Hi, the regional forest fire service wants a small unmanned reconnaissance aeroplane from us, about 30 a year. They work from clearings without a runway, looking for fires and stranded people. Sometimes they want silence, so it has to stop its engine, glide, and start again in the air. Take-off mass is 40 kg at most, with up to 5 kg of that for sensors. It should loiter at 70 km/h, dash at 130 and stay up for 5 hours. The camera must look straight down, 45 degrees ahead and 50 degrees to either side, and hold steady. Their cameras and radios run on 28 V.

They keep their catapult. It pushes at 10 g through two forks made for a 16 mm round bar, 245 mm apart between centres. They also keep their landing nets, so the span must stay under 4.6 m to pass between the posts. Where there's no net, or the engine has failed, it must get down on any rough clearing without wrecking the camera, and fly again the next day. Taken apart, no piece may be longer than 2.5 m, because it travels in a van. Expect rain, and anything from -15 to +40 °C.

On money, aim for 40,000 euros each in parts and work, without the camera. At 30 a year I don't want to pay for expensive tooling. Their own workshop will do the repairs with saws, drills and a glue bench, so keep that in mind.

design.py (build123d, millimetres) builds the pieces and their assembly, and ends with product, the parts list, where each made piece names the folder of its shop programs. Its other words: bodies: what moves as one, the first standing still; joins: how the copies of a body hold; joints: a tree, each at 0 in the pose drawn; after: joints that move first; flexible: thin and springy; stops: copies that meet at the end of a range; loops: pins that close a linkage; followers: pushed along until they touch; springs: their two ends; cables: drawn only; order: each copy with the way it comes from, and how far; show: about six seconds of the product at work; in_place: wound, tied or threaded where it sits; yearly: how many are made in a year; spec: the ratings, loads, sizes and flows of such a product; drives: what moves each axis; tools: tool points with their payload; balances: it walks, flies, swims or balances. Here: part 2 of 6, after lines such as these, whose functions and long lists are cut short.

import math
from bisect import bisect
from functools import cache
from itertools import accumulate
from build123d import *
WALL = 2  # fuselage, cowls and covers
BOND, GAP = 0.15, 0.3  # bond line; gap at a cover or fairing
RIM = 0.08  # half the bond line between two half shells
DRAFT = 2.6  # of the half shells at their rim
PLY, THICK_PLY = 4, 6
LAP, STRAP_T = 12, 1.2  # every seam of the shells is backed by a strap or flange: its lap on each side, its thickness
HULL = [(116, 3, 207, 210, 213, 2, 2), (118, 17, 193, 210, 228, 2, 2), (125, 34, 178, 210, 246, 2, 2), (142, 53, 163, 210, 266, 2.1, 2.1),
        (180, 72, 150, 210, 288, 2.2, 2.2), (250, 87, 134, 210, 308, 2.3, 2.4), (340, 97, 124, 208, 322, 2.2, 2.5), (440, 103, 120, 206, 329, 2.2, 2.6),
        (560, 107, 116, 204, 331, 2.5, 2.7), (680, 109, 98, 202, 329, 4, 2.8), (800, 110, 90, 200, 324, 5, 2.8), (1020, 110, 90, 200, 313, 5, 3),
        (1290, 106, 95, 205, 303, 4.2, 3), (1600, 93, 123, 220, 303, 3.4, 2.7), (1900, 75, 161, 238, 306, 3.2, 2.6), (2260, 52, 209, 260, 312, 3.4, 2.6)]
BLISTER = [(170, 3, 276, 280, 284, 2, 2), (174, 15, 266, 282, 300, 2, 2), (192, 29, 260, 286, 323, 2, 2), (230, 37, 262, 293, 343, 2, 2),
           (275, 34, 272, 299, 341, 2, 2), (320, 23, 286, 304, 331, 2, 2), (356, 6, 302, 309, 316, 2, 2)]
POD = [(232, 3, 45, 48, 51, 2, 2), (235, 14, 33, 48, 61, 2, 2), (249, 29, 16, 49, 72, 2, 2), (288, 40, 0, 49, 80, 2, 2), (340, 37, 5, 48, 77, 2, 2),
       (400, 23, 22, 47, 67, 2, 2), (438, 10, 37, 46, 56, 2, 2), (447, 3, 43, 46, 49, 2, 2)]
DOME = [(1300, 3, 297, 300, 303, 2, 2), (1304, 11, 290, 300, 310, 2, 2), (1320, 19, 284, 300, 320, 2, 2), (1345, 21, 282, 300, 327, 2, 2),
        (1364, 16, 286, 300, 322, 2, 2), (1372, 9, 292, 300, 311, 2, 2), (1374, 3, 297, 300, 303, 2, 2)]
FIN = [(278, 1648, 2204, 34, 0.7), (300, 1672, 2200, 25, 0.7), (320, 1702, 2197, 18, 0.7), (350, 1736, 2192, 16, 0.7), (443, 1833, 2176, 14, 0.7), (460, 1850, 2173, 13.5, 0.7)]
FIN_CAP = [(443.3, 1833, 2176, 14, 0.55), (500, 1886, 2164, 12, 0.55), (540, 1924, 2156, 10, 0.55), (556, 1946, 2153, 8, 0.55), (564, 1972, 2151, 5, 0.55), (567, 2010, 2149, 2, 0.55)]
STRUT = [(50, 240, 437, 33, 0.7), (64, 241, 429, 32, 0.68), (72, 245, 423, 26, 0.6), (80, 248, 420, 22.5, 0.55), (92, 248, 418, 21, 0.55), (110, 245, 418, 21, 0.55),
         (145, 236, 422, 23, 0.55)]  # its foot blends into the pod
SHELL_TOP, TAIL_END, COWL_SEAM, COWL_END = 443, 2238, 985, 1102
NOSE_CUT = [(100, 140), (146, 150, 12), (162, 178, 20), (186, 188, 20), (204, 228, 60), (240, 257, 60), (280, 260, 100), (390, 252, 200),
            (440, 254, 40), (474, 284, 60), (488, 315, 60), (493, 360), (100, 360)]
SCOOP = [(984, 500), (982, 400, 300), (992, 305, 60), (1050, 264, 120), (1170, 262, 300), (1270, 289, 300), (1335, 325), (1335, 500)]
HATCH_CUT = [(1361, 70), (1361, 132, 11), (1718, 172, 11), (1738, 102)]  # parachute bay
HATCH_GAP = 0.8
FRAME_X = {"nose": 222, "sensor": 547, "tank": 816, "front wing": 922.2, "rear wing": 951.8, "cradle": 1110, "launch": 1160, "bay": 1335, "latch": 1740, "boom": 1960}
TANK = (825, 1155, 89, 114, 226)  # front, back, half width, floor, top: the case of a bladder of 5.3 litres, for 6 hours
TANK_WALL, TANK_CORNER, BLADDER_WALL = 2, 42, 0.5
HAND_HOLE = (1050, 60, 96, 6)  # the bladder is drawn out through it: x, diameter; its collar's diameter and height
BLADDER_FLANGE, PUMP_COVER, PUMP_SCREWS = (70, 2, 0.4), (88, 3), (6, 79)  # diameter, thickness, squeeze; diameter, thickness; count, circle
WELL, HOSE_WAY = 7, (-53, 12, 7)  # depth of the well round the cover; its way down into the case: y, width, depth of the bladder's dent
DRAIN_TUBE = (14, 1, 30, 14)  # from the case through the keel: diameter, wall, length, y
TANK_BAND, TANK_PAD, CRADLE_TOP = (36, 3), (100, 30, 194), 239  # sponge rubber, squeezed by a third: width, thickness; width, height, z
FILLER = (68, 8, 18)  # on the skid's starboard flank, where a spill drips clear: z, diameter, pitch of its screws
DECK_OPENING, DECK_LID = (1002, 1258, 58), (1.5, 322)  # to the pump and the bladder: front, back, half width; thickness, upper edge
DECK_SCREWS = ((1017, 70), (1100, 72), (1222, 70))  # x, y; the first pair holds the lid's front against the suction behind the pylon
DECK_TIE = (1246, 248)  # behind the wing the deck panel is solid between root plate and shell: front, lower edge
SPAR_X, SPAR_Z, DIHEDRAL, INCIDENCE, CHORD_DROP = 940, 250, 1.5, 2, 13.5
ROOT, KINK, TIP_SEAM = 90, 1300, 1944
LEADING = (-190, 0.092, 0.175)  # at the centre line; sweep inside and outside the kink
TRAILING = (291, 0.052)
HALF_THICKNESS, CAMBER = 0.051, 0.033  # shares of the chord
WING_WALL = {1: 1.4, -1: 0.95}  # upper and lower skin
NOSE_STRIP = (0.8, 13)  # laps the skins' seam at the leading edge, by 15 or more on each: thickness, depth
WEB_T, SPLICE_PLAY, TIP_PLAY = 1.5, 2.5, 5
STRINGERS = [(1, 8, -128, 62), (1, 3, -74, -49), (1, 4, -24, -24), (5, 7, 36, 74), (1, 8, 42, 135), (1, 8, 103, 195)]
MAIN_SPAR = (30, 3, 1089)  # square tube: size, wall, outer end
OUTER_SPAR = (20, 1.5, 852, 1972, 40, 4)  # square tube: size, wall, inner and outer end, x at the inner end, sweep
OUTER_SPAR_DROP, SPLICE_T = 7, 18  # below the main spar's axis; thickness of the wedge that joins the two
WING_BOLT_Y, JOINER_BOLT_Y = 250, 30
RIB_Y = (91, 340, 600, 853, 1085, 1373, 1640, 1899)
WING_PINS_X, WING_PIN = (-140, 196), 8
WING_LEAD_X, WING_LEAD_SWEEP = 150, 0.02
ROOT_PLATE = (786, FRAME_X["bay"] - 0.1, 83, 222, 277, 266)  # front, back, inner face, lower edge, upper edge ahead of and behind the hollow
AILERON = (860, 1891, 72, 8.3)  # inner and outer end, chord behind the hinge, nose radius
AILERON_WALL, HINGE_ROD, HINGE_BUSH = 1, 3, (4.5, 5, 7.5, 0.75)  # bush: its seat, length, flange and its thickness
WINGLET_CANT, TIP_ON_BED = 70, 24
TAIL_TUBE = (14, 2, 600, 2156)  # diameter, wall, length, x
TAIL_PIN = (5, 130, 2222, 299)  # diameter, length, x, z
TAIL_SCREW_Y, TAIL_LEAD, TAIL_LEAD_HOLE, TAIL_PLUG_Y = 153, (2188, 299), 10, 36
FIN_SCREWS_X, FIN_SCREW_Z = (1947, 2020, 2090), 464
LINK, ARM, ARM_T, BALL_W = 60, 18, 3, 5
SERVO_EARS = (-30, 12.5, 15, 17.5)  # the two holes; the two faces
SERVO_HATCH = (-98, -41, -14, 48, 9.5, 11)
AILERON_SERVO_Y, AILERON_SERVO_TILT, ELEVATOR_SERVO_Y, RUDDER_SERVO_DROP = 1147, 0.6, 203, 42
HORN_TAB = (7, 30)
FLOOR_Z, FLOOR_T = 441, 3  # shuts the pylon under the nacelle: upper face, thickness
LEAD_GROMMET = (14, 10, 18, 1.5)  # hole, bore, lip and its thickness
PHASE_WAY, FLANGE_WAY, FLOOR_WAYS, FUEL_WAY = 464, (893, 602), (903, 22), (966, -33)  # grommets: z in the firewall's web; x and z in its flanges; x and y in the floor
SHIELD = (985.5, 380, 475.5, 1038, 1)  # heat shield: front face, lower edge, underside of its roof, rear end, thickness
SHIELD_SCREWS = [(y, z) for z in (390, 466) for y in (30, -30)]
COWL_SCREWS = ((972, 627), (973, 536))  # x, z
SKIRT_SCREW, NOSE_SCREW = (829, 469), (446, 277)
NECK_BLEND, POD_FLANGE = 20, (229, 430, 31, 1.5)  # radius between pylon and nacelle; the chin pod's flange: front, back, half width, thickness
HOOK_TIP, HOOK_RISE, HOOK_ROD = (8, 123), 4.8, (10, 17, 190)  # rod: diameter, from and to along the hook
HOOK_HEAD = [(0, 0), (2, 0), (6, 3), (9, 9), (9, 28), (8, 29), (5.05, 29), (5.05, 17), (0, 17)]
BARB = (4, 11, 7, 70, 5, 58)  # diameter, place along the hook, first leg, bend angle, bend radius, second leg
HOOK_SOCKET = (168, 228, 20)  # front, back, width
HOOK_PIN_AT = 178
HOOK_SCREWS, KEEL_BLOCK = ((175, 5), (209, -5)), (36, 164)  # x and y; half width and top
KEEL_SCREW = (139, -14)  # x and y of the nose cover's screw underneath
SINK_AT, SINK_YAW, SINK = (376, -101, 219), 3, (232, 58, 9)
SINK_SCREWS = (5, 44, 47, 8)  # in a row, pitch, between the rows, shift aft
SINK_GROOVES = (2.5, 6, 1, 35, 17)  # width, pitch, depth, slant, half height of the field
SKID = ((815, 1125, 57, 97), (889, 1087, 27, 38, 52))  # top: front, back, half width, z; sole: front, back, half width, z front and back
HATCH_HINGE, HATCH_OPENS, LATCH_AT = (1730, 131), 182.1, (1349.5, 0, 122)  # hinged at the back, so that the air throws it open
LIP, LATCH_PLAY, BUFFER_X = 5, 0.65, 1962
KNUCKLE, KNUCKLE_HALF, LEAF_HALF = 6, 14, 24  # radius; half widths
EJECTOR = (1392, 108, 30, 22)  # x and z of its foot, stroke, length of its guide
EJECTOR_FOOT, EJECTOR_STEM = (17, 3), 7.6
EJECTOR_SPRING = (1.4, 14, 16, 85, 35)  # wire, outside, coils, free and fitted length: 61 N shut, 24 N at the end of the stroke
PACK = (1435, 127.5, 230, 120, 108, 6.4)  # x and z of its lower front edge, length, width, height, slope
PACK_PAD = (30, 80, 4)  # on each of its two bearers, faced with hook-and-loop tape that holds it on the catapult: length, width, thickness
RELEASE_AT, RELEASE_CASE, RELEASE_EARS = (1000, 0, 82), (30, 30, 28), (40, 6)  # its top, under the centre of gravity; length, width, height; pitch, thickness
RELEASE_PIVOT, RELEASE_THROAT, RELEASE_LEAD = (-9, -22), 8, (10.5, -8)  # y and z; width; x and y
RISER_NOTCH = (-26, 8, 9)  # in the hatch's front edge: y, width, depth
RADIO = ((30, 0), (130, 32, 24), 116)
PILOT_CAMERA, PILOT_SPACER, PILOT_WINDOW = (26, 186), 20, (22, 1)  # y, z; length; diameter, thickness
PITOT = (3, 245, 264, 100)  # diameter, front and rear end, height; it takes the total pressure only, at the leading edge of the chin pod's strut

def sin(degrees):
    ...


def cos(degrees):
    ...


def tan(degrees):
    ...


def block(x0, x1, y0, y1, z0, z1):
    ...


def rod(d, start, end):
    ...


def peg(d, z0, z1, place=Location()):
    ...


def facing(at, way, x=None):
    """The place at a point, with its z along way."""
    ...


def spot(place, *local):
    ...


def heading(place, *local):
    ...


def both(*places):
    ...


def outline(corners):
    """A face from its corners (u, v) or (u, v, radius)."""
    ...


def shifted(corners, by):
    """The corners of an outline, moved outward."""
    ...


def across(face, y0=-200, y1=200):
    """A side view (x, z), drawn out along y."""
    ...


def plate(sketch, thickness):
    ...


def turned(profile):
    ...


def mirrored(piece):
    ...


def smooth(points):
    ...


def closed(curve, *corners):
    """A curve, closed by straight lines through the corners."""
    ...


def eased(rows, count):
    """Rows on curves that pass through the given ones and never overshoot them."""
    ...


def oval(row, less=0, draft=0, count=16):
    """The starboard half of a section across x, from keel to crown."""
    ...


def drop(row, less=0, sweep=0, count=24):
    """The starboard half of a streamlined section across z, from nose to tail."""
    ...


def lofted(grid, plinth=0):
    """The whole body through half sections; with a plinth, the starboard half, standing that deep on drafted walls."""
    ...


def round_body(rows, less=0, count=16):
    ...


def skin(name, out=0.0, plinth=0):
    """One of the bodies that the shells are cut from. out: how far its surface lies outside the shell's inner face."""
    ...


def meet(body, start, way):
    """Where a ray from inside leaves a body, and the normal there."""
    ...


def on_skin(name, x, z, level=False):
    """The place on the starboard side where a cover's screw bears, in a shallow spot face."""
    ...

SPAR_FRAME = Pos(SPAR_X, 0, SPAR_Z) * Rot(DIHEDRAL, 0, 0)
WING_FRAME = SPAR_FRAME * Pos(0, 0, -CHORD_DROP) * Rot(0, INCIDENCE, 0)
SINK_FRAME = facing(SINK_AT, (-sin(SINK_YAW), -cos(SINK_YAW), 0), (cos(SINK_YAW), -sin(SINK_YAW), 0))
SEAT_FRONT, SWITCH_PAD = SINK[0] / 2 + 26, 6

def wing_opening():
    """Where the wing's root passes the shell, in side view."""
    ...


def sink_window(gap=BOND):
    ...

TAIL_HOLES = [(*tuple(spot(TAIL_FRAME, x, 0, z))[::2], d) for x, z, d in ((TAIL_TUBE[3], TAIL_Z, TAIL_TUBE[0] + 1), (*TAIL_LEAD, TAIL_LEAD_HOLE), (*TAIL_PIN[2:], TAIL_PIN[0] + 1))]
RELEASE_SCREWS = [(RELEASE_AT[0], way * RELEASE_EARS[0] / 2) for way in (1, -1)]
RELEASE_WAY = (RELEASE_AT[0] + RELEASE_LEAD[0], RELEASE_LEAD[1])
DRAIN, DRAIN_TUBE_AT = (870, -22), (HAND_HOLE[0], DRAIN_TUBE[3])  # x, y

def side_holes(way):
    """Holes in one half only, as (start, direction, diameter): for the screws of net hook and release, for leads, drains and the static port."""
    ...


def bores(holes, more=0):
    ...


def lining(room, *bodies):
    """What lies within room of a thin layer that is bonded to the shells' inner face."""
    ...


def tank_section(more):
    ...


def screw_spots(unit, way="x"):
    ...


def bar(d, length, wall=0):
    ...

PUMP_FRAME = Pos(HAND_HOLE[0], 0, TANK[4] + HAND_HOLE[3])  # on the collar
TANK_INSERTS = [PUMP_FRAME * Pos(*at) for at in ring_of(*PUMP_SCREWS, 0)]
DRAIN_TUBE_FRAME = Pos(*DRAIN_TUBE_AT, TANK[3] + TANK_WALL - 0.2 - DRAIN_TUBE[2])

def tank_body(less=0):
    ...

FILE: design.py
def make_tank():
    """The bladder's case. What weeps from bladder, cover or filler hose stays in it, and leaves by the drain tube without wetting the shells."""
    (_, mouth, collar, high), (flange, thick, squeeze), (y, way, _) = HAND_HOLE, BLADDER_FLANGE, HOSE_WAY
    chimney = PUMP_FRAME * Pos(0, y, 0)
    with BuildPart() as tank:
        add(tank_body())
        add([peg(collar, -high - TANK_WALL, WELL, PUMP_FRAME), peg(way + 2 * TANK_WALL, -high - 8, WELL, chimney), peg(DRAIN_TUBE[0] + 6, TANK[3] - 2.5, TANK[3] + 1, Pos(*DRAIN_TUBE_AT))])
        add([tank_body(TANK_WALL), peg(collar - 2 * TANK_WALL, 0, WELL, PUMP_FRAME), peg(way, -high - 9, WELL, chimney), PUMP_FRAME * block(-4, 4, y, -collar / 2 + 4, 0, WELL)], mode=Mode.SUBTRACT)
        add([peg(mouth, -high - 4, 0, PUMP_FRAME), peg(flange + 1, squeeze - thick, 0, PUMP_FRAME), *(insert_hole(place, 0) for place in TANK_INSERTS)], mode=Mode.SUBTRACT)
        add(peg(DRAIN_TUBE[0] + 0.3, 0, DRAIN_TUBE[2] + 2, DRAIN_TUBE_FRAME), mode=Mode.SUBTRACT)
    return tank.part


def make_fuel_bladder():
    """Drawn full. It falls in as the fuel is used, and so needs no vent; the filler hose lies in a dent round its port side."""
    (x, mouth, _, high), (flange, thick, squeeze), (_, way, dent) = HAND_HOLE, BLADDER_FLANGE, HOSE_WAY

    def body(less):
        room = across(outline([(x - way / 2 - less, 100), (x + way / 2 + less, 100), (x + way / 2 + less, 240), (x - way / 2 - less, 240)]), -100, DRAIN_TUBE[3] + way + less)
        groove = room - tank_body(TANK_WALL + dent + less) - block(x - 20, x + 20, less - flange / 2 - 4, 100, 200, 250)
        return tank_body(TANK_WALL + 0.1 + less) - groove + peg(mouth - 0.2 - 2 * less, -high - 6, squeeze, PUMP_FRAME)

    with BuildPart() as bladder:
        add([body(0), peg(flange, squeeze - thick, squeeze, PUMP_FRAME)])
        add(body(BLADDER_WALL), mode=Mode.SUBTRACT)
    return bladder.part


def make_drain_tube():
    return bar(DRAIN_TUBE[0], DRAIN_TUBE[2], DRAIN_TUBE[1])


def make_tank_band():
    return plate(tank_section(TANK_BAND[1]) - tank_section(0), TANK_BAND[0])


TANK_END_GAP = TANK[0] - FRAME_X["tank"] - PLY


def make_tank_pad():
    return plate(Pos(0, TANK_PAD[2]) * RectangleRounded(*TANK_PAD[:2], 5), TANK_END_GAP)


def on_deck(x, y):
    """A place on a straight part of the hollow's floor."""
    (x0, z0, *_), (x1, z1, *_) = next(pair for pair in zip(SCOOP, SCOOP[1:]) if pair[0][0] < x < pair[1][0])
    return facing((x, y, z0 + (z1 - z0) * (x - x0) / (x1 - x0)), (z0 - z1, 0, x1 - x0))


DECK_INSERTS = both(*(on_deck(*at) for at in DECK_SCREWS))
DECK_BED = Rot(0, 12, 0)  # the panel is drawn as it stands in the printer


def floor_of_pylon(front, back):
    """A part of the nacelle's floor, with its flanges in both shells."""
    room = lambda depth: block(front, back, -80, 80, FLOOR_Z - depth, FLOOR_Z)
    return [skin("pylon", -BOND) & room(FLOOR_T), lining(room(FLOOR_T + LAP), "pylon")]


def make_deck_panel():
    """Closes the back of the pylon and the nacelle's floor behind the firewall, and frames the opening in the hollow in which the propeller runs."""
    (front, back, half), (tie, low), (_, end, inner, _, _, top) = DECK_OPENING, DECK_TIE, ROOT_PLATE
    frame = FRAME_X["front wing"] + THICK_PLY + BOND
    with BuildPart() as panel:
        add(skin("hull", -BOND).fuse(skin("pylon", -BOND)))
        add(across(outline(shifted(SCOOP, WALL))), mode=Mode.INTERSECT)
        add(lining(across((outline(shifted(SCOOP, WALL + LAP)) + outline([(tie, low), (end, low), (end, 320), (tie, 320)])).face()) & block(900, end, -200, 200, low, SHELL_TOP), "hull", "pylon"))
        add([*floor_of_pylon(frame, 990), *(block(frame, 990, y - 1, y + 1, FLOOR_Z - FLOOR_T - LAP, FLOOR_Z - 1) for y in (18, -18))])
        for way in (1, -1):  # the root plates are bonded into these, and under the deck
            side = lambda y0, y1: sorted((way * y0, way * y1))
            add([skin("hull", -BOND) & block(x, end, *side(inner, 130), z, 320) for x, z in ((1190, top), (tie, low))])
            add([block(900, 1400, *side(inner - 1, inner + THICK_PLY + BOND), 200, top + BOND) - across(outline(shifted(SCOOP, WALL))), across(wing_opening(), *side(ROOT - 0.5, 130))], mode=Mode.SUBTRACT)
        add([across(outline(SCOOP)), block(900, 1400, -200, 200, 476, 600), peg(LEAD_GROMMET[0], 420, 450, Pos(*FUEL_WAY))], mode=Mode.SUBTRACT)
        add([block(900, 1000, y, y + 50, SHELL_TOP, 480) for y in (49.5, -99.5)], mode=Mode.SUBTRACT)  # the front cowl slides past here
        add(bores(hole for hole in side_holes(1) if tie < hole[0][0] < end), mode=Mode.SUBTRACT)
        with BuildSketch(Plane.XY.offset(250)):
            with Locations(((front + back) / 2, 0)):
                RectangleRounded(back - front, 2 * half, 30)
        extrude(amount=70, mode=Mode.SUBTRACT)
        for place in DECK_INSERTS:
            add(peg(9, -6, -0.5, place))
            add(insert_hole(place, 0), mode=Mode.SUBTRACT)
        for y, z in SHIELD_SCREWS:  # bosses that stand the heat shield off
            add(rod(8, (SHIELD[0] - 10, y, z), (SHIELD[0], y, z)))
            add(rod(2.2, (SHIELD[0] - 11, y, z), (SHIELD[0], y, z)), mode=Mode.SUBTRACT)
    with BuildPart() as on_bed:
        add(DECK_BED * panel.part)
    return on_bed.part


def make_deck_lid():
    """Lies on the deck panel and the shells' edges, so that its seam is the hollow's rim."""
    thick, top = DECK_LID
    with BuildPart() as lid:
        add(skin("hull", WALL).fuse(skin("pylon", WALL)))
        add(across(outline(SCOOP)), mode=Mode.INTERSECT)
        add([across(outline(shifted(SCOOP, -thick))), block(900, 1400, -200, 200, top, 600), *(peg(3.4, -1, 4, place) for place in DECK_INSERTS)], mode=Mode.SUBTRACT)
    return lid.part


@cache
def cover_screws():
    return {"nose": on_skin("hull", *NOSE_SCREW), "skirt": on_skin("pylon", *SKIRT_SCREW, True), "cowl": [on_skin("nacelle", *at, True) for at in COWL_SCREWS]}


@cache
def keel_screw():
    point, normal = meet(skin("hull", WALL), (*KEEL_SCREW, 210), (0, 0, -1))
    return facing(point - normal * 0.6, normal)


PAD, KEEL_PAD = 2.6, 5  # a cover's thickness under a screw head
INSERT = (4, 5)  # heat-set M3: diameter, length
GPS_PUCK = (232, 316)  # x, z of its upper face


def screw_pad(place, thick=PAD):
    """What a cover gains and loses round a screw."""
    return peg(9, -thick, -0.6, place), [peg(7, 0, 6, place), peg(3.4, -8, 1, place)]


def insert_hole(place, pad=PAD):
    return peg(INSERT[0], -pad - INSERT[1] - 2, 0, place)


@cache
def pilot_window():
    """The seat of the pilot camera's window"""
    point, normal = meet(round_body(HULL[:10], 0, 26), (180, *PILOT_CAMERA), (-1, 0, 0))
    return facing(point - normal * 3, normal)


def make_nose_cover():
    inner_rows = [(120, 3, 207, 210, 213, 2, 2), (122, 16, 194, 210, 227, 2, 2), (129, 33, 179, 210, 245, 2, 2), (145, 51, 165, 210, 264, 2.1, 2.1)]
    inner_rows += [(x, half - WALL, keel + WALL, mid, crown - WALL, *fullness) for x, half, keel, mid, crown, *fullness in HULL[4:10]]
    outer, inner = (lofted([oval(row, 0, DRAFT) for row in eased(rows, 26)]) for rows in (HULL[:10], inner_rows))
    with BuildPart() as cover:
        add(outer.fuse(round_body(BLISTER)))
        add(inner.fuse(round_body(BLISTER[1:-1], WALL, 12)), mode=Mode.SUBTRACT)
        add(across(outline(shifted(NOSE_CUT, -2 * GAP))), mode=Mode.INTERSECT)
        add(peg(20, GPS_PUCK[1], BLISTER[3][4] - 3, Pos(GPS_PUCK[0], 0)))  # carries the satellite aerial
        add(peg(PILOT_WINDOW[0] + 3, -1.5, 0.2, pilot_window()))
        add([peg(PILOT_WINDOW[0] + 0.3, 0, 6, pilot_window()), peg(PILOT_WINDOW[0] - 3, -6, 0, pilot_window())], mode=Mode.SUBTRACT)
        for pad, holes in [*map(screw_pad, both(cover_screws()["nose"])), screw_pad(keel_screw(), KEEL_PAD)]:
            add(pad)
            add(holes, mode=Mode.SUBTRACT)
    return cover.part


def make_keel_block():
    """Bonded into both shells and to the nose frame. The net hook is screwed to it, and the nose cover's front."""
    (half, top), place = KEEL_BLOCK, keel_screw()
    with BuildPart() as keel:
        add(skin("hull", -BOND) & block(HOOK_SOCKET[0] - 10, FRAME_X["nose"] - 0.1, -half, half, 130, top))
        add([peg(10, -KEEL_PAD - 14, -KEEL_PAD, place), rod(7, spot(place, 0, 0, -KEEL_PAD - 10), (HOOK_SOCKET[0], KEEL_SCREW[1], top - 3))])
        add(insert_hole(place, KEEL_PAD), mode=Mode.SUBTRACT)
        for (x, y), seat in zip(HOOK_SCREWS, hook_screw_seats()):
            add([peg(4.4, 130, top, Pos(x, y)), peg(HOOK_WASHER[0] + 0.6, seat - HOOK_WASHER[1], top + 1, Pos(x, y))], mode=Mode.SUBTRACT)
    return keel.part


def make_cover_arch():
    """Bonded into both shells under the nose cover's rear edge; takes its two screws."""
    x = NOSE_SCREW[0]
    with BuildPart() as arch:
        add(skin("hull", -2 * GAP) & block(x - 8, x + 8, -150, 150, 250, 350))
        add(skin("hull", -BOND) & block(x - 7, x + 7, -150, 150, 226, 255))
        add(skin("hull", -10), mode=Mode.SUBTRACT)
        add(block(x - 9, x + 9, -150, -60, 220, SINK_AT[2] + SINK[1] / 2 + BOND), mode=Mode.SUBTRACT)  # its port foot stands on the heat sink's seat
        for place in both(cover_screws()["nose"]):
            add(peg(9, -12, -PAD, place))
            add([peg(12, -PAD, 2, place), insert_hole(place)], mode=Mode.SUBTRACT)
    return arch.part


SINK_HOLES = [((k - (SINK_SCREWS[0] - 1) / 2) * SINK_SCREWS[1] + SINK_SCREWS[3], row * SINK_SCREWS[2] / 2) for k in range(SINK_SCREWS[0]) for row in (-1, 1)]
SINK_NOSE, SINK_FLOOR = (14, 5), 6  # the bevel at its front; its thickness under a screw head
SWITCH_AT = (-SINK[0] / 2 - 12, -6)


def sink_grooves():
    """The slanting cooling grooves, each from start to end."""
    _, pitch, _, slant, half = SINK_GROOVES
    run, step = half / tan(slant), pitch / sin(slant)
    first, last, grooves = -SINK[0] / 2 + SINK_NOSE[0] + 3, SINK[0] / 2 - 5, []
    for k in range(-1, int((last - first) / step) + 3):
        a, b = max(first + k * step - run, first), min(first + k * step + run, last)
        if b - a > 4:
            grooves.append([(x, (first + k * step - x) * tan(slant)) for x in (a, b)])
    return grooves


def make_heat_sink():
    length, height, thick = SINK
    with BuildPart() as sink:
        with BuildSketch():
            RectangleRounded(length, height, 4)
        extrude(amount=thick)
        add(across(outline([(-length / 2, thick - SINK_NOSE[1]), (SINK_NOSE[0] - length / 2, thick), (-length / 2, thick)])), mode=Mode.SUBTRACT)
        with BuildSketch(Plane.XY.offset(thick)):
            for a, b in sink_grooves():
                with Locations(((a[0] + b[0]) / 2, (a[1] + b[1]) / 2)):
                    SlotCenterToCenter(math.dist(a, b), SINK_GROOVES[0], rotation=-SINK_GROOVES[3])
        extrude(amount=-SINK_GROOVES[2], mode=Mode.SUBTRACT)
        with Locations(*[(x, y, thick) for x, y in SINK_HOLES]):
            CounterBoreHole(1.7, 3.25, thick - SINK_FLOOR)
        add([peg(3, 0, 5.5, Pos(x, y)) for x, y in screw_spots(((*RADIO[0], 0), *RADIO[1:]))], mode=Mode.SUBTRACT)  # M3, for the radio
    return sink.part


def make_sink_seat():
    with BuildPart() as seat:
        add(SINK_FRAME.inverse() * across(sink_window(0), -200, -60))
        add(block(-200, 200, -50, 50, -15, 0), mode=Mode.INTERSECT)
        add(block(-200, -SINK[0] / 2 - 2, -50, 50, -SWITCH_PAD, 1), mode=Mode.SUBTRACT)
        add(block(-SINK[0] / 2 + 10, SINK[0] / 2 - 13, -18, 18, -20, 1), mode=Mode.SUBTRACT)
        add(block(SINK[0] / 2 - 14, SINK[0] / 2 + 5, -1.8, 1.8, -3.4, 1), mode=Mode.SUBTRACT)  # the wire aerial leaves through this groove
        add(rod(4, (-SINK[0] / 2 - 3, 10, -3), (-SINK[0] / 2 - 3, 28, -3)))  # catch for the ground crew's streamer
        add([peg(INSERT[0], -INSERT[1] - 2, 0, Pos(x, y)) for x, y in SINK_HOLES], mode=Mode.SUBTRACT)
        add(peg(9, -20, 0, Pos(*SWITCH_AT)), mode=Mode.SUBTRACT)
    return seat.part


POD_AERIAL = (300, 16)  # x, z of its foot
POD_DRAIN = (286, 4)  # at its lowest place: x, diameter


def make_chin_pod():
    strut = lambda less, rows: lofted([drop(row, less) for row in eased(rows, 14)])
    front, back, half, thick = POD_FLANGE
    flange = lofted([drop((z, front, back, half, 0.55)) for z in (100, 150)])
    with BuildPart() as pod:
        add(round_body(POD).fuse(strut(0, STRUT)))
        add([skin(name, WALL + BOND + thick) & flange for name in ("hull", "belly")])
        add(round_body([(238, 9, 39, 48, 57, 2, 2), *POD[2:6], (428, 12, 35, 46, 58, 2, 2)], WALL).fuse(strut(3, [(46, 256, 400, 17, 0.55), *STRUT[3:-1], (150, *STRUT[-1][1:])])), mode=Mode.SUBTRACT)
        add(peg(18, 2, POD_AERIAL[1], Pos(POD_AERIAL[0], 0)))
        add(peg(POD_DRAIN[1], -1, 6, Pos(POD_DRAIN[0], 0)), mode=Mode.SUBTRACT)
        add(rod(PITOT[0] + 0.2, (PITOT[1] - 5, 0, PITOT[3]), (PITOT[2], 0, PITOT[3])), mode=Mode.SUBTRACT)
        add(skin("hull", WALL + BOND).fuse(skin("belly", WALL + BOND)), mode=Mode.SUBTRACT)
    return pod.part


DOME_AERIAL = (1340, 312)  # x, z of its upper face


def make_rear_dome():
    with BuildPart() as dome:
        add(round_body(DOME))
        add(round_body(DOME[1:-2], WALL, 10), mode=Mode.SUBTRACT)
        add(peg(10, DOME_AERIAL[1], 324.5, Pos(DOME_AERIAL[0], 0)))
        add(skin("hull", WALL + BOND), mode=Mode.SUBTRACT)
    return dome.part


def skid_body(less):
    (front, back, half, top), (sole_front, sole_back, sole_half, low_front, low_back) = SKID
    loop = lambda x0, x1, y, z0, z1: Wire.make_polygon([(x0, -y, z0), (x1, -y, z1), (x1, y, z1), (x0, y, z0)])
    return Solid.make_loft([loop(sole_front + less / 2, sole_back - less / 2, sole_half - less / 2, low_front + less, low_back + less),
                            loop(front + 1.6 * less, back - 1.6 * less, half - 1.2 * less, top + less / 10, top + less / 10)], True)


@cache
def filler_place():
    point, normal = meet(skid_body(0), (HAND_HOLE[0], 0, FILLER[0]), (0, 1, 0))
    return facing(point, normal, (1, 0, 0))


FILLER_FLANGE = 1.5


def filler_screws():
    return [filler_place() * Pos(way * FILLER[2] / 2, 0, FILLER_FLANGE) for way in (1, -1)]


RELEASE_FRAME = Pos(RELEASE_AT)
RELEASE_AXIS = RELEASE_FRAME * Pos(0, *RELEASE_PIVOT)


def make_skid():
    """Houses the canopy release. The pocket's walls and a bonded pad take the riser's pull aft"""
    length, half, throat = RELEASE_CASE[0] / 2 + BOND, RELEASE_EARS[0] / 2 + 6 + GAP, RELEASE_THROAT / 2
    around = lambda x0, x1, y, z0, z1: RELEASE_FRAME * block(x0, x1, -y, y, z0, z1)
    ramp = [(length - 1, -60), (50, -60), (50, -33), (length - 1, RELEASE_PIVOT[1] + 9)]
    with BuildPart() as skid:
        add(skid_body(0))
        add(skid_body(3).cut(around(-length - 5, length + 5, half + 4, -60, 20), around(-80, 0, 3, -60, 20), around(0, 48, throat + 3, -60, 20), around(-50, 40, 42, 6, 20)), mode=Mode.SUBTRACT)
        add(skin("hull", WALL + BOND), mode=Mode.SUBTRACT)
        add([around(-length, length, half, -60, 0), RELEASE_FRAME * across(outline(ramp), -throat, throat)], mode=Mode.SUBTRACT)
        add([*(peg(5.5, 70, 100, Pos(*at)) for at in RELEASE_SCREWS), peg(5, 70, 100, Pos(*RELEASE_WAY))], mode=Mode.SUBTRACT)
        add(filler_place() * block(-FILLER[2] / 2 - 4, FILLER[2] / 2 + 4, -7, 7, -6, -0.5))
        add([peg(FILLER[1] + 0.4, -7, 1, filler_place()), *(peg(1.7, -9, 0, place) for place in filler_screws())], mode=Mode.SUBTRACT)  # the filler draws out with its hose
        add([peg(4, 30, 56, Pos(x, y)) for x in (SKID[1][0] + 8, RELEASE_AT[0] + 26) for y in (16, -16)], mode=Mode.SUBTRACT)  # drains
    return skid.part


FIN_TONGUE = (1915, 2110, 4, 476)  # front, back, half thickness, top

def make_fin_stub():
    front, back, half, top = FIN_TONGUE
    with BuildPart() as stub:
        add(skin("fin", -BOND) & block(front - 10, back + 10, -30, 30, SHELL_TOP - 12, SHELL_TOP))
        add(block(front, back, -half, half, SHELL_TOP - 1, SHELL_TOP + 6))
        add([block(x - 9, x + 9, -half, half, SHELL_TOP, top) for x in FIN_SCREWS_X])
        add(block(front, back, -half - 1, half + 1, SHELL_TOP - 13, SHELL_TOP - 3), mode=Mode.SUBTRACT)
        add([rod(2.2, (x, -10, FIN_SCREW_Z), (x, 10, FIN_SCREW_Z)) for x in FIN_SCREWS_X], mode=Mode.SUBTRACT)
    return stub.part


FIN_SCREW_Y = -FIN_TONGUE[2] - 2.5


def make_fin_cap():
    front, back, half, top = FIN_TONGUE
    body = lambda rows, less: lofted([drop(row, less, 45) for row in eased(rows, 12)])
    with BuildPart() as cap:
        add(body(FIN_CAP, 0))
        add(body([(440, 1836, 2168, 14, 0.55), (500, 1890, 2156, 12, 0.55), (545, 1936, 2146, 9, 0.55)], 1.5), mode=Mode.SUBTRACT)
        for x in FIN_SCREWS_X:
            walls = [meet(body(FIN_CAP, 0), (x + 6, 0, FIN_SCREW_Z + 6), (0, 1, 0))[0].Y - 0.5] * 2
            add(rod(12, (x, -walls[0], FIN_SCREW_Z), (x, walls[1], FIN_SCREW_Z)))
            add([rod(8, (x, -20, FIN_SCREW_Z), (x, FIN_SCREW_Y, FIN_SCREW_Z)), rod(3.2, (x, -20, FIN_SCREW_Z), (x, half + 1, FIN_SCREW_Z))], mode=Mode.SUBTRACT)
        add(block(front - 1, back + 1, -half - 0.1, half + 0.1, 430, top + 1), mode=Mode.SUBTRACT)
    return cap.part


def make_tail_block():
    """Closes the fuselage's end and carries the tailplane's tube and pin."""
    x = TAIL_TUBE[3]
    with BuildPart() as tail:
        add([skin(name, -BOND) & block(x - 20, TAIL_END, -80, 80, low, 320) for name, low in (("hull", 150), ("fin", 295))])
        add(skin("hull", -2) & block(x - 21, TAIL_END - 2, -80, 80, 150, 293), mode=Mode.SUBTRACT)
        add(skin("fin", -BOND) & across(outline([(FIN[2][2] - 20, 319), (TAIL_END, 319), (TAIL_END, SHELL_TOP), (FIN[4][2] - 20, SHELL_TOP)])))  # fills the fin's trailing edge
        add([rod(d, (at, -80, z), (at, 80, z)) for (at, z, _), d in zip(TAIL_HOLES, (TAIL_TUBE[0] + 0.2, TAIL_LEAD_HOLE, TAIL_PIN[0] + 0.2))], mode=Mode.SUBTRACT)
        add(block(TAIL_LEAD[0] - 7, TAIL_LEAD[0] + 7, -18, 18, 280, TAIL_LEAD[1] + 2), mode=Mode.SUBTRACT)
    return tail.part


# ---------------------------------------------------------------- parachute bay

HINGE_FRAME = Pos(HATCH_HINGE[0], 0, HATCH_HINGE[1])
PACK_FRAME = Pos(PACK[0], 0, PACK[1]) * Rot(0, -PACK[5], 0)
LATCH_FRAME = facing(LATCH_AT, (1, 0, 0), (0, 1, 0))
LATCH_TOP = LATCH_AT[2] + BALL_W / 2 + ARM_T  # the hook's lip lies here on the latch arm
HATCH_SHUT = -math.degrees(LATCH_PLAY / (HATCH_HINGE[0] - LATCH_AT[0] - 18))  # pressed home against the bracket
EJECTOR_FRAME = Pos(EJECTOR[0], 0, EJECTOR[1])
EJECTOR_GUIDE = EJECTOR_FOOT[1] + EJECTOR_SPRING[4]  # its lower face, above the foot
EJECTOR_PIN = EJECTOR_GUIDE + EJECTOR[3] + EJECTOR[2] + 1.5


def make_parachute_hatch():
    (x, z), latch, (notch_y, notch_width, notch_depth) = HATCH_HINGE, LATCH_AT[0], RISER_NOTCH
    pad_length, pad_width, pad_thick = PACK_PAD
    in_skin = lambda shape: shape & skin("hull", WALL / 2)
    with BuildPart() as hatch:
        add(skin("hull", WALL) & across(outline(shifted(HATCH_CUT, -HATCH_GAP))))
        add(skin("hull"), mode=Mode.SUBTRACT)
        for at in (40, PACK[2] - 40):  # two bearers for the pack
            add(in_skin(PACK_FRAME * block(at - 4, at + 4, -pad_width / 2, pad_width / 2, -30, 0)))
            add(PACK_FRAME * block(at - pad_length / 2, at + pad_length / 2, -pad_width / 2, pad_width / 2, -pad_thick, 0))
        add(across(outline([(x - 1, z - KNUCKLE + 0.2), (x - 1, z + 4), (x - 6, z + 9), (x - 42, z + 5), (x - 42, z + 3)]), -KNUCKLE_HALF, KNUCKLE_HALF))
        add(in_skin(block(x - 50, x - 8, -LEAF_HALF - 6, LEAF_HALF + 6, z, z + 13)))  # pad that spreads the hinge's load
        add(rod(2 * KNUCKLE, (x, -KNUCKLE_HALF, z), (x, KNUCKLE_HALF, z)))
        add(rod(4.4, (x, -LEAF_HALF, z), (x, LEAF_HALF, z)), mode=Mode.SUBTRACT)
        add(in_skin(block(latch + 25.5, latch + 31.5, -10, 14, 90, LATCH_TOP + LIP)))  # hook
        lip = [(-10, LATCH_TOP + 1.5), (-3.5, LATCH_TOP), (14, LATCH_TOP), (14, LATCH_TOP + LIP), (-10, LATCH_TOP + LIP)]  # the arm runs in on its ramp
        extrude(Plane.YZ.offset(latch + 15.5) * outline(lip), 12, dir=(1, 0, 0))
        add(in_skin(EJECTOR_FRAME * block(-14, 12, -14, 14, -15, 0)))  # the ejector pushes here
        add(block(HATCH_CUT[0][0], HATCH_CUT[0][0] + notch_depth, notch_y - notch_width / 2, notch_y + notch_width / 2, 90, 115), mode=Mode.SUBTRACT)
    return hatch.part


def make_hatch_hinge():
    x, z = HATCH_HINGE
    with BuildPart() as leaf:
        add(skin("hull", WALL + 2.5) & block(x + KNUCKLE + 1, x + 60, -LEAF_HALF + 1, LEAF_HALF - 1, z, z + 30))
        for y0, y1 in ((-LEAF_HALF, -KNUCKLE_HALF - GAP), (KNUCKLE_HALF + GAP, LEAF_HALF)):
            add([rod(2 * KNUCKLE, (x, y0, z), (x, y1, z)), across(outline([(x + 1, z - KNUCKLE + 0.2), (x + 40, z + 11), (x + 40, z + 24), (x + 1, z + 24)]), y0, y1)])
        add([skin("hull", WALL + BOND), rod(4.2, (x, -LEAF_HALF, z), (x, LEAF_HALF, z))], mode=Mode.SUBTRACT)
    return leaf.part


@cache
def buffer_place():
    point, normal = meet(skin("hull", WALL), (BUFFER_X, 0.01, 240), (0, 0, -1))
    return facing((BUFFER_X, 0, point.Z), (normal.X, 0, normal.Z))


def make_hatch_buffer():
    return turned([(0, 0), (10, 0), (7.75, 10, 3), (0, 10)])


def make_latch_bracket():
    """Carries the latch servo and guides the ejector."""
    (x, _, z), (at, foot, _, guide) = LATCH_AT, EJECTOR
    wall, ears, stop, low = FRAME_X["bay"] + PLY + 0.1, z + SERVO_EARS[3], LATCH_TOP + LIP + LATCH_PLAY, foot + EJECTOR_GUIDE
    with BuildPart() as bracket:
        add(block(wall, x - 8, -34, 22, ears - 6, low + guide))
        add(across(outline([(wall, stop), (x + 22, stop), (at + 5, low), (at + 5, low + guide), (wall, low + guide)]), 15.5, 22))
        for y in SERVO_EARS[:2]:
            add(block(wall, x + 8, y - 3.2, y + 3.2, ears, ears + 10))
            add(peg(1.7, ears, ears + 8, Pos(x, y)), mode=Mode.SUBTRACT)
        add(block(x + 7.8, x + 22, 9.3, 15.7, stop, ears + 10))  # the hatch shuts against this
        add([peg(EJECTOR_FOOT[0], low, low + guide, Pos(at, 0)), block(at - 5, at + 5, 0, 16, low, low + guide)])
        add(peg(EJECTOR_STEM + 0.5, low, low + guide, Pos(at, 0)), mode=Mode.SUBTRACT)
    return bracket.part


def make_ejector():
    """Its spring pushes the hatch's front edge out into the air."""
    (foot, thick), stem, core = EJECTOR_FOOT, EJECTOR_STEM / 2, EJECTOR_SPRING[1] / 2 - EJECTOR_SPRING[0] - 0.3
    with BuildPart() as ejector:
        add(turned([(0, 0), (foot / 2 - 1, 0), (foot / 2, 1), (foot / 2, thick), (core, thick), (core, EJECTOR_GUIDE - 1), (stem, EJECTOR_GUIDE - 1), (stem, EJECTOR_PIN + 4), (stem - 1, EJECTOR_PIN + 5), (0, EJECTOR_PIN + 5)]))
        add(rod(3.1, (0, -8, EJECTOR_PIN), (0, 8, EJECTOR_PIN)), mode=Mode.SUBTRACT)
    return ejector.part


def make_ejector_spring():
    wire, outside, _, _, fitted = EJECTOR_SPRING
    return bar(outside, fitted, wire)


# ---------------------------------------------------------------- net hook

HOOK_FRAME = facing((HOOK_TIP[0], 0, HOOK_TIP[1]), (cos(HOOK_RISE), 0, sin(HOOK_RISE)), (0, 1, 0))
BARB_SEAT = 3.5  # where a barb begins, from the hook's axis


def make_hook_head():
    with BuildPart() as head:
        add(turned(HOOK_HEAD))
        add([Rot(0, 0, 45 + 90 * k) * rod(BARB[0] + 0.1, (BARB_SEAT - 0.2, 0, BARB[1]), (12, 0, BARB[1])) for k in range(4)], mode=Mode.SUBTRACT)
    return head.part


def make_hook_rod():
    with BuildPart() as shaft:
        add(bar(HOOK_ROD[0], HOOK_ROD[2] - HOOK_ROD[1]))
        add(rod(3.02, (-6, 0, HOOK_PIN_AT - HOOK_ROD[1]), (6, 0, HOOK_PIN_AT - HOOK_ROD[1])), mode=Mode.SUBTRACT)
    return shaft.part


def bent_path(legs):
    """A wire's centre line in XZ, from the origin along x: (straight, bend angle, radius), bending toward z."""
    here, angle, edges = Vector(), 0, []
    for straight, bend, radius in legs:
        end = here + Vector(cos(angle), 0, sin(angle)) * straight
        edges.append(Edge.make_line(here, end))
        centre = end + Vector(-sin(angle), 0, cos(angle)) * radius
        mid, here = (centre + Vector(sin(angle + a), 0, -cos(angle + a)) * radius for a in (bend / 2, bend))
        edges += [Edge.make_three_point_arc(end, mid, here)] if bend else []
        angle += bend
    return Wire(edges)


def bent_wire(d, legs):
    with BuildPart() as wire:
        with BuildSketch(Plane.YZ):
            Circle(d / 2)
        sweep(path=bent_path(legs))
    return wire.part


BARB_LEGS = [BARB[2:5], (BARB[5], 0, 0)]


def make_barb():
    return bent_wire(BARB[0], BARB_LEGS)


@cache
def socket_outline():
    front, back, _ = HOOK_SOCKET
    keel = [(x, round(meet(skin("hull", WALL), (x, 0.01, 210), (0, 0, -1))[0].Z - BOND, 2)) for x in (back, back - 15, back - 30, back - 45, front)]
    return [(front, 128, 2), (back - 26, 130, 20), (back, keel[0][1] - 2), *keel]


HOOK_SCREW_LENGTH, HOOK_THREAD, HOOK_WASHER = 16, 6, (12, 1)


@cache
def hook_screw_seats():
    return [round(meet(skin("hull", WALL), (x, 0.01, 210), (0, 0, -1))[0].Z - HOOK_THREAD + HOOK_SCREW_LENGTH, 1) for x, _ in HOOK_SCREWS]


def make_hook_socket():
    half = HOOK_SOCKET[2] / 2
    with BuildPart() as socket:
        add(across(outline(socket_outline()), -half, half))
        add([peg(HOOK_ROD[0] + 0.1, 100, HOOK_ROD[2] + 0.5, HOOK_FRAME), HOOK_FRAME * rod(3, (-12, 0, HOOK_PIN_AT), (12, 0, HOOK_PIN_AT))], mode=Mode.SUBTRACT)
        add([peg(4, seat - HOOK_SCREW_LENGTH - 3, seat, Pos(*at)) for at, seat in zip(HOOK_SCREWS, hook_screw_seats())], mode=Mode.SUBTRACT)  # M4
    return socket.part


# ---------------------------------------------------------------- wing

def leading(y):
    return LEADING[0] + LEADING[1] * min(y, KINK) + LEADING[2] * max(y - KINK, 0)


def trailing(y):
    return TRAILING[0] + TRAILING[1] * y


def thickness_at(u):
    """The four-digit NACA thickness form, 1 at its thickest."""
    return 10 * (0.2969 * u ** 0.5 - 0.126 * u - 0.3516 * u ** 2 + 0.2843 * u ** 3 - 0.1036 * u ** 4)


def camber_at(u):
    """The mean line's form: 1 at a quarter of the chord, and level at the trailing edge."""
    return 256 / 27 * u * (1 - u) ** 3


def share(y, x):
    return (x - leading(y)) / (trailing(y) - leading(y))


def mean_line(y, x):
    return (trailing(y) - leading(y)) * CAMBER * camber_at(share(y, x))


def wing_height(y, u, way):
    """The height of the upper (way 1) or lower (-1) surface over the chord, at the share u of it."""
    return (trailing(y) - leading(y)) * (CAMBER * camber_at(u) + way * HALF_THICKNESS * thickness_at(u)) + way * (WING_WALL[way] + RIM + 0.1) * u


def wing_point(y, u, way, less=0):
    """A point of a surface, less inside it."""
    point = lambda u: Vector(leading(y) + (trailing(y) - leading(y)) * u, y, way * RIM * (1 - u) + wing_height(y, u, way))
    along = (point(u + 1e-5) - point(u)).normalized() * way if u else Vector(0, 0, 1)
    return point(u) + Vector(along.Z, 0, -along.X) * less


def wing_line(y, way, less=0, until=None, count=16):
    """Points of a surface at y from the nose aft."""
    return [wing_point(y, (k / count) ** 2 * (share(y, until) if until else 1), way, less) for k in range(count + 1)]


def under_skin(y, x, way):
    """The height of a skin's inner face, less the bond line."""
    less = WING_WALL[way] + BOND
    return wing_point(y, share(y, 2 * x - wing_point(y, share(y, x), way, less).X), way, less).Z


def wing_lead(y):
    """Where the aileron servo's lead runs: x, y, z."""
    x = WING_LEAD_X + WING_LEAD_SWEEP * (y - ROOT)
    return x, y, mean_line(y, x)


HINGE_SWEEP = math.degrees(math.atan(TRAILING[1]))
COVE = 4.5  # the skins end this far ahead of the aileron's hinge
WEB_X = -AILERON[3] - 1  # rear face of the web, from the hinge


def hinge_at(y):
    """On the aileron's hinge line, in the wing's frame: x aft, y along the hinge."""
    return Pos(trailing(y) - AILERON[2] / cos(HINGE_SWEEP), y, 0) * Rot(0, 0, -HINGE_SWEEP)


AILERON_STATION = hinge_at(AILERON_SERVO_Y) * Rot(180, 0, 0) * Rot(0, AILERON_SERVO_TILT, 0)


def aileron_cut():
    """Routed from both skins, in plan: the trailing edge and the aileron's bay."""
    bay = lambda y: spot(hinge_at(y), -COVE, 0, 0).X
    inner, outer = AILERON[0] - 2.6, AILERON[1] + 7.6
    return [(trailing(70), 70), (trailing(inner), inner), (bay(inner), inner, 2.2), (bay(outer), outer, 2.2), (trailing(outer), outer), (trailing(1960), 1960)]


def servo_opening():
    x0, x1, y0, y1, _, z = SERVO_HATCH
    return [(p.X, p.Y, 2.5) for p in (spot(AILERON_STATION, x, y, z) for x, y in ((x0 - 1, y0 - 1), (x1 + 1, y0 - 1), (x1 + 1, y1 + 1), (x0 - 1, y1 + 1)))]


WING_BOLT = SPAR_FRAME * facing((0, WING_BOLT_Y, -MAIN_SPAR[0] / 2), (0, 0, -1))
WING_BOLT_HOLE = (*tuple(spot(WING_FRAME.inverse() * WING_BOLT, 0, 0, 9))[:2], 12)  # x, y, diameter


def wing_skin(way):
    sections = []
    for y in (ROOT, KINK, TIP_SEAM):
        outer, inner = wing_line(y, way), wing_line(y, way, WING_WALL[way])
        inner[-1] += (inner[-1] - inner[-2]) * ((outer[-1] - inner[-1]).X / (inner[-1] - inner[-2]).X)  # the trailing edge is cut square
        sections.append(Wire([smooth(outer), Edge.make_line(outer[-1], inner[-1]), smooth(inner[::-1]), Edge.make_line(inner[0], outer[0])]))
    with BuildPart() as shell:
        add(Solid.make_loft(sections, True))
        bay = aileron_cut()[1:5]
        extrude(outline([(bay[0][0] + 20, bay[0][1]), *bay[1:3], (bay[3][0] + 20, bay[3][1])]), 40, both=True, mode=Mode.SUBTRACT)
        if way < 0:
            extrude(outline(servo_opening()), 40, both=True, mode=Mode.SUBTRACT)
            add(peg(WING_BOLT_HOLE[2], -40, 0, Pos(*WING_BOLT_HOLE[:2])), mode=Mode.SUBTRACT)
    return shell.part


@cache
def make_starboard_upper_skin():
    return wing_skin(1)


@cache
def make_starboard_lower_skin():
    return wing_skin(-1)


def make_port_upper_skin():
    return mirrored(make_starboard_upper_skin())


def make_port_lower_skin():
    return mirrored(make_starboard_lower_skin())


NOSE_STRIPS = ((ROOT, KINK), (KINK, TIP_SEAM))


def nose_points(y, less):
    """Round the leading edge from the upper skin to the lower, less inside their bond line."""
    upper, lower = (wing_line(y, way, WING_WALL[way] + BOND + less, leading(y) + 2 * NOSE_STRIP[1], 7) for way in (1, -1))
    return upper[:0:-1] + [Vector(upper[0].X, y, 0)] + lower[1:]


def nose_strip_place(number):
    """Its origin is on the leading edge, its y along it."""
    start = NOSE_STRIPS[number - 1][0]
    return Pos(leading(start), start, 0) * Rot(0, 0, -math.degrees(math.atan(LEADING[number])))


def nose_strip_length(number):
    start, end = NOSE_STRIPS[number - 1]
    return math.floor(math.hypot(end - start, leading(end) - leading(start)))


def nose_body(number, less):
    """It runs on past both ends of the strip."""
    place, (inner, outer) = nose_strip_place(number).inverse(), (nose_points(y, less) for y in NOSE_STRIPS[number - 1])
    return Solid.make_loft([closed(smooth([spot(place, a + (b - a) * t) for a, b in zip(inner, outer)])) for t in (-0.03, 1.03)], True)


def nose_strip(number):
    thick, depth = NOSE_STRIP
    with BuildPart() as strip:
        add(nose_body(number, 0))
        add(block(0, depth, 1, nose_strip_length(number) - 3, -30, 30), mode=Mode.INTERSECT)
        add(nose_body(number, thick), mode=Mode.SUBTRACT)
    return strip.part


def make_starboard_inner_nose_strip():
    return nose_strip(1)


def make_starboard_outer_nose_strip():
    return nose_strip(2)


def make_port_inner_nose_strip():
    return mirrored(nose_strip(1))


def make_port_outer_nose_strip():
    return mirrored(nose_strip(2))


def square_tube(size, wall, length):
    with BuildPart() as tube:
        with BuildSketch():
            Rectangle(size, size)
            Rectangle(size - 2 * wall, size - 2 * wall, mode=Mode.SUBTRACT)
        extrude(amount=length)
    return tube.part


SPAR_START = RIB_Y[0] - 0.5
MAIN_SPAR_PLACE = SPAR_FRAME * facing((0, SPAR_START, 0), (0, 1, 0), (1, 0, 0))
SPAR_IN_WING = WING_FRAME.inverse() * SPAR_FRAME
OUTER_SPAR_FRAME = SPAR_IN_WING * Pos(OUTER_SPAR[4], OUTER_SPAR[2], -OUTER_SPAR_DROP) * Rot(0, 0, -OUTER_SPAR[5]) * facing((0, 0, 0), (0, 1, 0), (1, 0, 0))
OUTER_SPAR_LENGTH = round((OUTER_SPAR[3] - OUTER_SPAR[2]) / cos(OUTER_SPAR[5]))


def make_main_spar():
    with BuildPart() as spar:
        add(square_tube(*MAIN_SPAR[:2], MAIN_SPAR[2] - SPAR_START))
        add(rod(6.6, (0, 0, WING_BOLT_Y - SPAR_START), (0, 20, WING_BOLT_Y - SPAR_START)), mode=Mode.SUBTRACT)
    return spar.part


def make_outer_spar():
    return square_tube(*OUTER_SPAR[:2], OUTER_SPAR_LENGTH)


def outer_spar_x(y):
    return OUTER_SPAR[4] + (y - OUTER_SPAR[2]) * tan(OUTER_SPAR[5])


def make_spar_splice():
    """Bonded between the two spars from rib 4 to rib 5; the outer wing's 130 N m at 3.8 g shear its faces with 0.9 MPa"""
    front, ends = MAIN_SPAR[0] / 2 + 0.1, (RIB_Y[3] + PLY + SPLICE_PLAY, RIB_Y[4] - SPLICE_PLAY)
    return plate(outline([(front, ends[1]), (front, ends[0]), *((outer_spar_x(y) - OUTER_SPAR[0] / 2 / cos(OUTER_SPAR[5]) - 0.1, y) for y in ends)]), SPLICE_T)


def rib_place(number):
    return facing((0, RIB_Y[number - 1] + PLY, 0), (0, -1, 0), (1, 0, 0))


HALF_LAP = PLY + 0.4  # the slot in a stringer


def rib(number):
    """As (x, z) of the wing's frame. Ribs 4, 6 and 8 carry the aileron's hinge rod."""
    y = RIB_Y[number - 1] + PLY
    hinge, in_bay = hinge_at(y - PLY / 2).position.X, AILERON[0] < y < AILERON[1]
    end = hinge + WEB_X - WEB_T - BOND - 0.15 if in_bay else trailing(y) - 28
    upper, lower = ([Vector(p.X, p.Z) for p in wing_line(y, way, WING_WALL[way] + BOND, end)] for way in (1, -1))
    with BuildPart() as part:
        with BuildSketch():
            add(Face(closed(smooth(upper[:0:-1] + [Vector(upper[0].X, 0)] + lower[1:]))))
            with Locations((leading(y) + NOSE_STRIP[1] + 0.6, 0)):  # its nose steps in under the nose strip
                Rectangle(30, 40, align=(Align.MAX, Align.CENTER), mode=Mode.SUBTRACT)
            add(Face(closed(smooth([Vector(p.X, p.Z) for p in nose_points(y, NOSE_STRIP[0] + BOND)[::-1]]))))
            if number == 6:
                with Locations(((end + hinge) / 2, 0)):
                    SlotCenterToCenter(hinge - end, 10)
            if y <= MAIN_SPAR[2]:
                with Locations((-CHORD_DROP * sin(INCIDENCE), CHORD_DROP)):
                    Rectangle(MAIN_SPAR[0] + 0.3, MAIN_SPAR[0] + 0.3, rotation=INCIDENCE, mode=Mode.SUBTRACT)
            if y > OUTER_SPAR[2]:
                at = spot(SPAR_IN_WING, outer_spar_x(y - PLY / 2), y, -OUTER_SPAR_DROP)
                with Locations((at.X, at.Z)):
                    Rectangle(OUTER_SPAR[0] + 0.6, OUTER_SPAR[0] + 0.3, rotation=INCIDENCE, mode=Mode.SUBTRACT)
            if number in (4, 6, 8):
                with Locations((hinge, 0)):
                    Circle(HINGE_ROD / 2 + 0.2, mode=Mode.SUBTRACT)
            if number == 1:
                with Locations(*[(x, mean_line(ROOT, x)) for x in WING_PINS_X]):
                    Circle(WING_PIN / 2 + 0.1, mode=Mode.SUBTRACT)
            if number < 6:
                with Locations(wing_lead(y - PLY if number > 1 else ROOT)[::2]):
                    Circle(6, mode=Mode.SUBTRACT)
            for x in [stringer_crossing(k, y - PLY / 2)[1] for k, (first, last, _, _) in enumerate(STRINGERS, 1) if first < number < last]:
                with Locations((x, mean_line(y, x))):
                    Rectangle(WEB_T + 0.6, 40, align=(Align.CENTER, Align.MIN), mode=Mode.SUBTRACT)
        extrude(amount=PLY)
    return part.part


def make_rib_1():
    return rib(1)


def make_rib_2():
    return rib(2)


def make_rib_3():
    return rib(3)


def make_rib_4():
    return rib(4)


def make_rib_5():
    return rib(5)


def make_rib_6():
    return rib(6)


def make_rib_7():
    return rib(7)


def make_rib_8():
    return rib(8)


WEBS = ((RIB_Y[3] + PLY + 0.5, RIB_Y[5] - 0.5), (RIB_Y[5] + PLY + 0.5, RIB_Y[7] - 0.5))


def web_place(number):
    return hinge_at(WEBS[number - 1][0] - 0.6) * facing((WEB_X - WEB_T, 0, 0), (1, 0, 0), (0, 1, 0))


def web(number):
    """Closes the wing ahead of the aileron."""
    start, end = WEBS[number - 1]
    stations = [start, *[KINK] * (start < KINK < end), end]
    height = lambda y, way: wing_height(y, share(y, hinge_at(y).position.X + WEB_X), way) - way * (WING_WALL[way] + BOND)
    return plate(outline([((y - start) / cos(HINGE_SWEEP), height(y, way)) for way in (-1, 1) for y in stations[::-way]]), WEB_T)


def make_inner_web():
    return web(1)


def make_outer_web():
    return web(2)


def stringer_place(number):
    first, last, x0, x1 = STRINGERS[number - 1]
    way = Vector(x1 - x0, RIB_Y[last - 1] - RIB_Y[first - 1]).normalized()
    return facing((x0, RIB_Y[first - 1] + PLY / 2, 0), (way.Y, -way.X, 0), way) * Pos(0, 0, -WEB_T / 2)


def stringer_crossing(number, y):
    """Where a stringer's middle passes y: along it, and x."""
    place = stringer_place(number) * Pos(0, 0, WEB_T / 2)
    along = (y - place.position.Y) / heading(place, 1, 0, 0).Y
    return along, spot(place, along, 0, 0).X


def stringer(number):
    """As (along it, z). It drops into the ribs that it crosses, each slotted to the mean line."""
    first, last = STRINGERS[number - 1][:2]
    ribs = [y + PLY / 2 for y in RIB_Y[first - 1:last]]
    stations = sorted([ribs[0] + PLY / 2 + BOND, ribs[-1] - PLY / 2 - BOND, *[KINK] * (ribs[0] < KINK < ribs[-1]), *((a + b) / 2 for a, b in zip(ribs, ribs[1:]))])
    along = lambda y: stringer_crossing(number, y)[0]
    edge = lambda y, way: way * min(way * under_skin(y, stringer_crossing(number, y)[1] + side * WEB_T / 2, way) for side in (1, -1))
    with BuildPart() as part:
        with BuildSketch():
            add(outline([(along(y), edge(y, way)) for way in (-1, 1) for y in stations[::-way]]))
            for y in ribs[1:-1]:
                with Locations((along(y), mean_line(y, stringer_crossing(number, y)[1]) + 0.1)):
                    Rectangle(HALF_LAP, 40, align=(Align.CENTER, Align.MAX), mode=Mode.SUBTRACT)
            for y in (a + (b - a) * k / 7 for a, b in zip(ribs, ribs[1:]) for k in (1.3, 3.5, 5.7)):
                with Locations((along(y), (edge(y, 1) + edge(y, -1)) / 2)):
                    SlotOverall(60, round(0.6 * (edge(y, 1) - edge(y, -1))), mode=Mode.SUBTRACT)
        extrude(amount=WEB_T)
    return part.part


def make_stringer_1():
    return stringer(1)


def make_stringer_2():
    return stringer(2)


def make_stringer_3():
    return stringer(3)


def make_stringer_4():
    return stringer(4)


def make_stringer_5():
    return stringer(5)


def make_stringer_6():
    return stringer(6)


def surface_section(radius, chord, edge):
    """A control surface about its hinge: a round nose, and flat sides to the trailing edge."""
    angle = math.acos(radius / math.hypot(chord, edge)) + math.atan2(edge, chord)
    top, bottom = (Vector(radius * math.cos(angle), way * radius * math.sin(angle)) for way in (1, -1))
    return Face(closed(Edge.make_three_point_arc(top, (-radius, 0), bottom), Vector(chord, -edge), Vector(chord, edge)))


AILERON_LENGTH = round((AILERON[1] - AILERON[0]) / cos(HINGE_SWEEP))
AILERON_NOTCH = ((RIB_Y[5] + PLY / 2 - AILERON[0]) / cos(HINGE_SWEEP), 6, 10)  # along the hinge, width, depth behind it
AILERON_HORN = (AILERON_SERVO_Y - AILERON[0]) / cos(HINGE_SWEEP) - BALL_W / 2 - ARM_T / 2
AILERON_BUSHES = [facing((0, -0.2, 0), (0, -1, 0)), facing((0, AILERON_LENGTH + 0.2, 0), (0, 1, 0))]


def aileron_profile():
    chord, radius = AILERON[2:]
    inside = lambda x: radius - (radius - 1.2) * x / chord - AILERON_WALL
    with BuildSketch() as profile:
        add(surface_section(radius, chord, 1.2))
        Circle(HINGE_ROD / 2 + 0.2, mode=Mode.SUBTRACT)
        for front, back in ((4, 34), (35, 66)):
            add(outline([(front, -inside(front), 0.5), (back, -inside(back), 0.5), (back, inside(back), 0.5), (front, inside(front), 0.5)]), mode=Mode.SUBTRACT)
        for way in (1, -1):
            add(outline([(-1.8, 3 * way, 0.5), (3, 3 * way, 0.5), (3, 6.9 * way, 0.5), (-1.8, 6.9 * way, 0.5)]), mode=Mode.SUBTRACT)
        add(outline([(-2.8, -5.6, 0.5), (-6.6, -1.8, 0.5), (-6.6, 1.8, 0.5), (-2.8, 5.6, 0.5)]), mode=Mode.SUBTRACT)
    return profile.sketch


def horn_slot(y):
    with BuildPart() as slot:
        with BuildSketch(Plane.XY.offset(-12)):
            with Locations((sum(HORN_TAB) / 2, y)):
                SlotCenterToCenter(HORN_TAB[1] - HORN_TAB[0], ARM_T + 0.3)
        extrude(amount=24)
    return slot.part


def make_aileron():
    at, width, depth = AILERON_NOTCH
    with BuildPart() as aileron:
        add(across(aileron_profile().face(), -10, AILERON_LENGTH + 10))
        ends = [(x, y + x * TRAILING[1]) for x, y in ((-20, 0), (90, 0), (90, AILERON_LENGTH), (-20, AILERON_LENGTH))]
        extrude(outline(ends), 20, both=True, mode=Mode.INTERSECT)
        with BuildSketch(Plane.XY.offset(-12)):
            with Locations((depth - 20, at)):
                SlotOverall(40, width)
        extrude(amount=24, mode=Mode.SUBTRACT)
        add([horn_slot(AILERON_HORN), *(peg(HINGE_BUSH[0], -HINGE_BUSH[1], 1, place) for place in AILERON_BUSHES)], mode=Mode.SUBTRACT)
    return aileron.part


def make_hinge_bush():
    """Its flange lies on z = 0; it is 0.06 tight in its seat."""
    seat, length, flange, thick = HINGE_BUSH
    bore, outside = HINGE_ROD / 2 + 0.02, seat + 0.06
    return turned([(bore, thick - length), (outside / 2 - 0.3, thick - length), (outside / 2, thick - length + 0.5), (outside / 2, 0), (flange / 2, 0), (flange / 2, thick), (bore, thick)])


AILERON_ROD = (RIB_Y[3] - 3, 1058)  # start, length


def make_aileron_rod():
    return bar(HINGE_ROD, AILERON_ROD[1])


def foil(plane, front, back, above, below, edge=0.8, rise=lambda x: 0):
    stations = [(u, front + (back - front) * u) for u in ((k / 10) ** 2 for k in range(11))]
    upper, lower = ([plane.from_local_coords((x, 0, rise(x) + way * (high * thickness_at(u) + edge * u))) for u, x in stations] for way, high in ((1, above), (-1, below)))
    return closed(smooth(upper[::-1] + lower[1:]))


def canted(y, z, angle):
    return Plane((0, y, z), x_dir=(1, 0, 0), z_dir=(0, -sin(angle), cos(angle)))


TIP_BED = Rot(0, 0, TIP_ON_BED) * Pos(0, -TIP_SEAM, 0)  # the tip is drawn as it lies in the printer
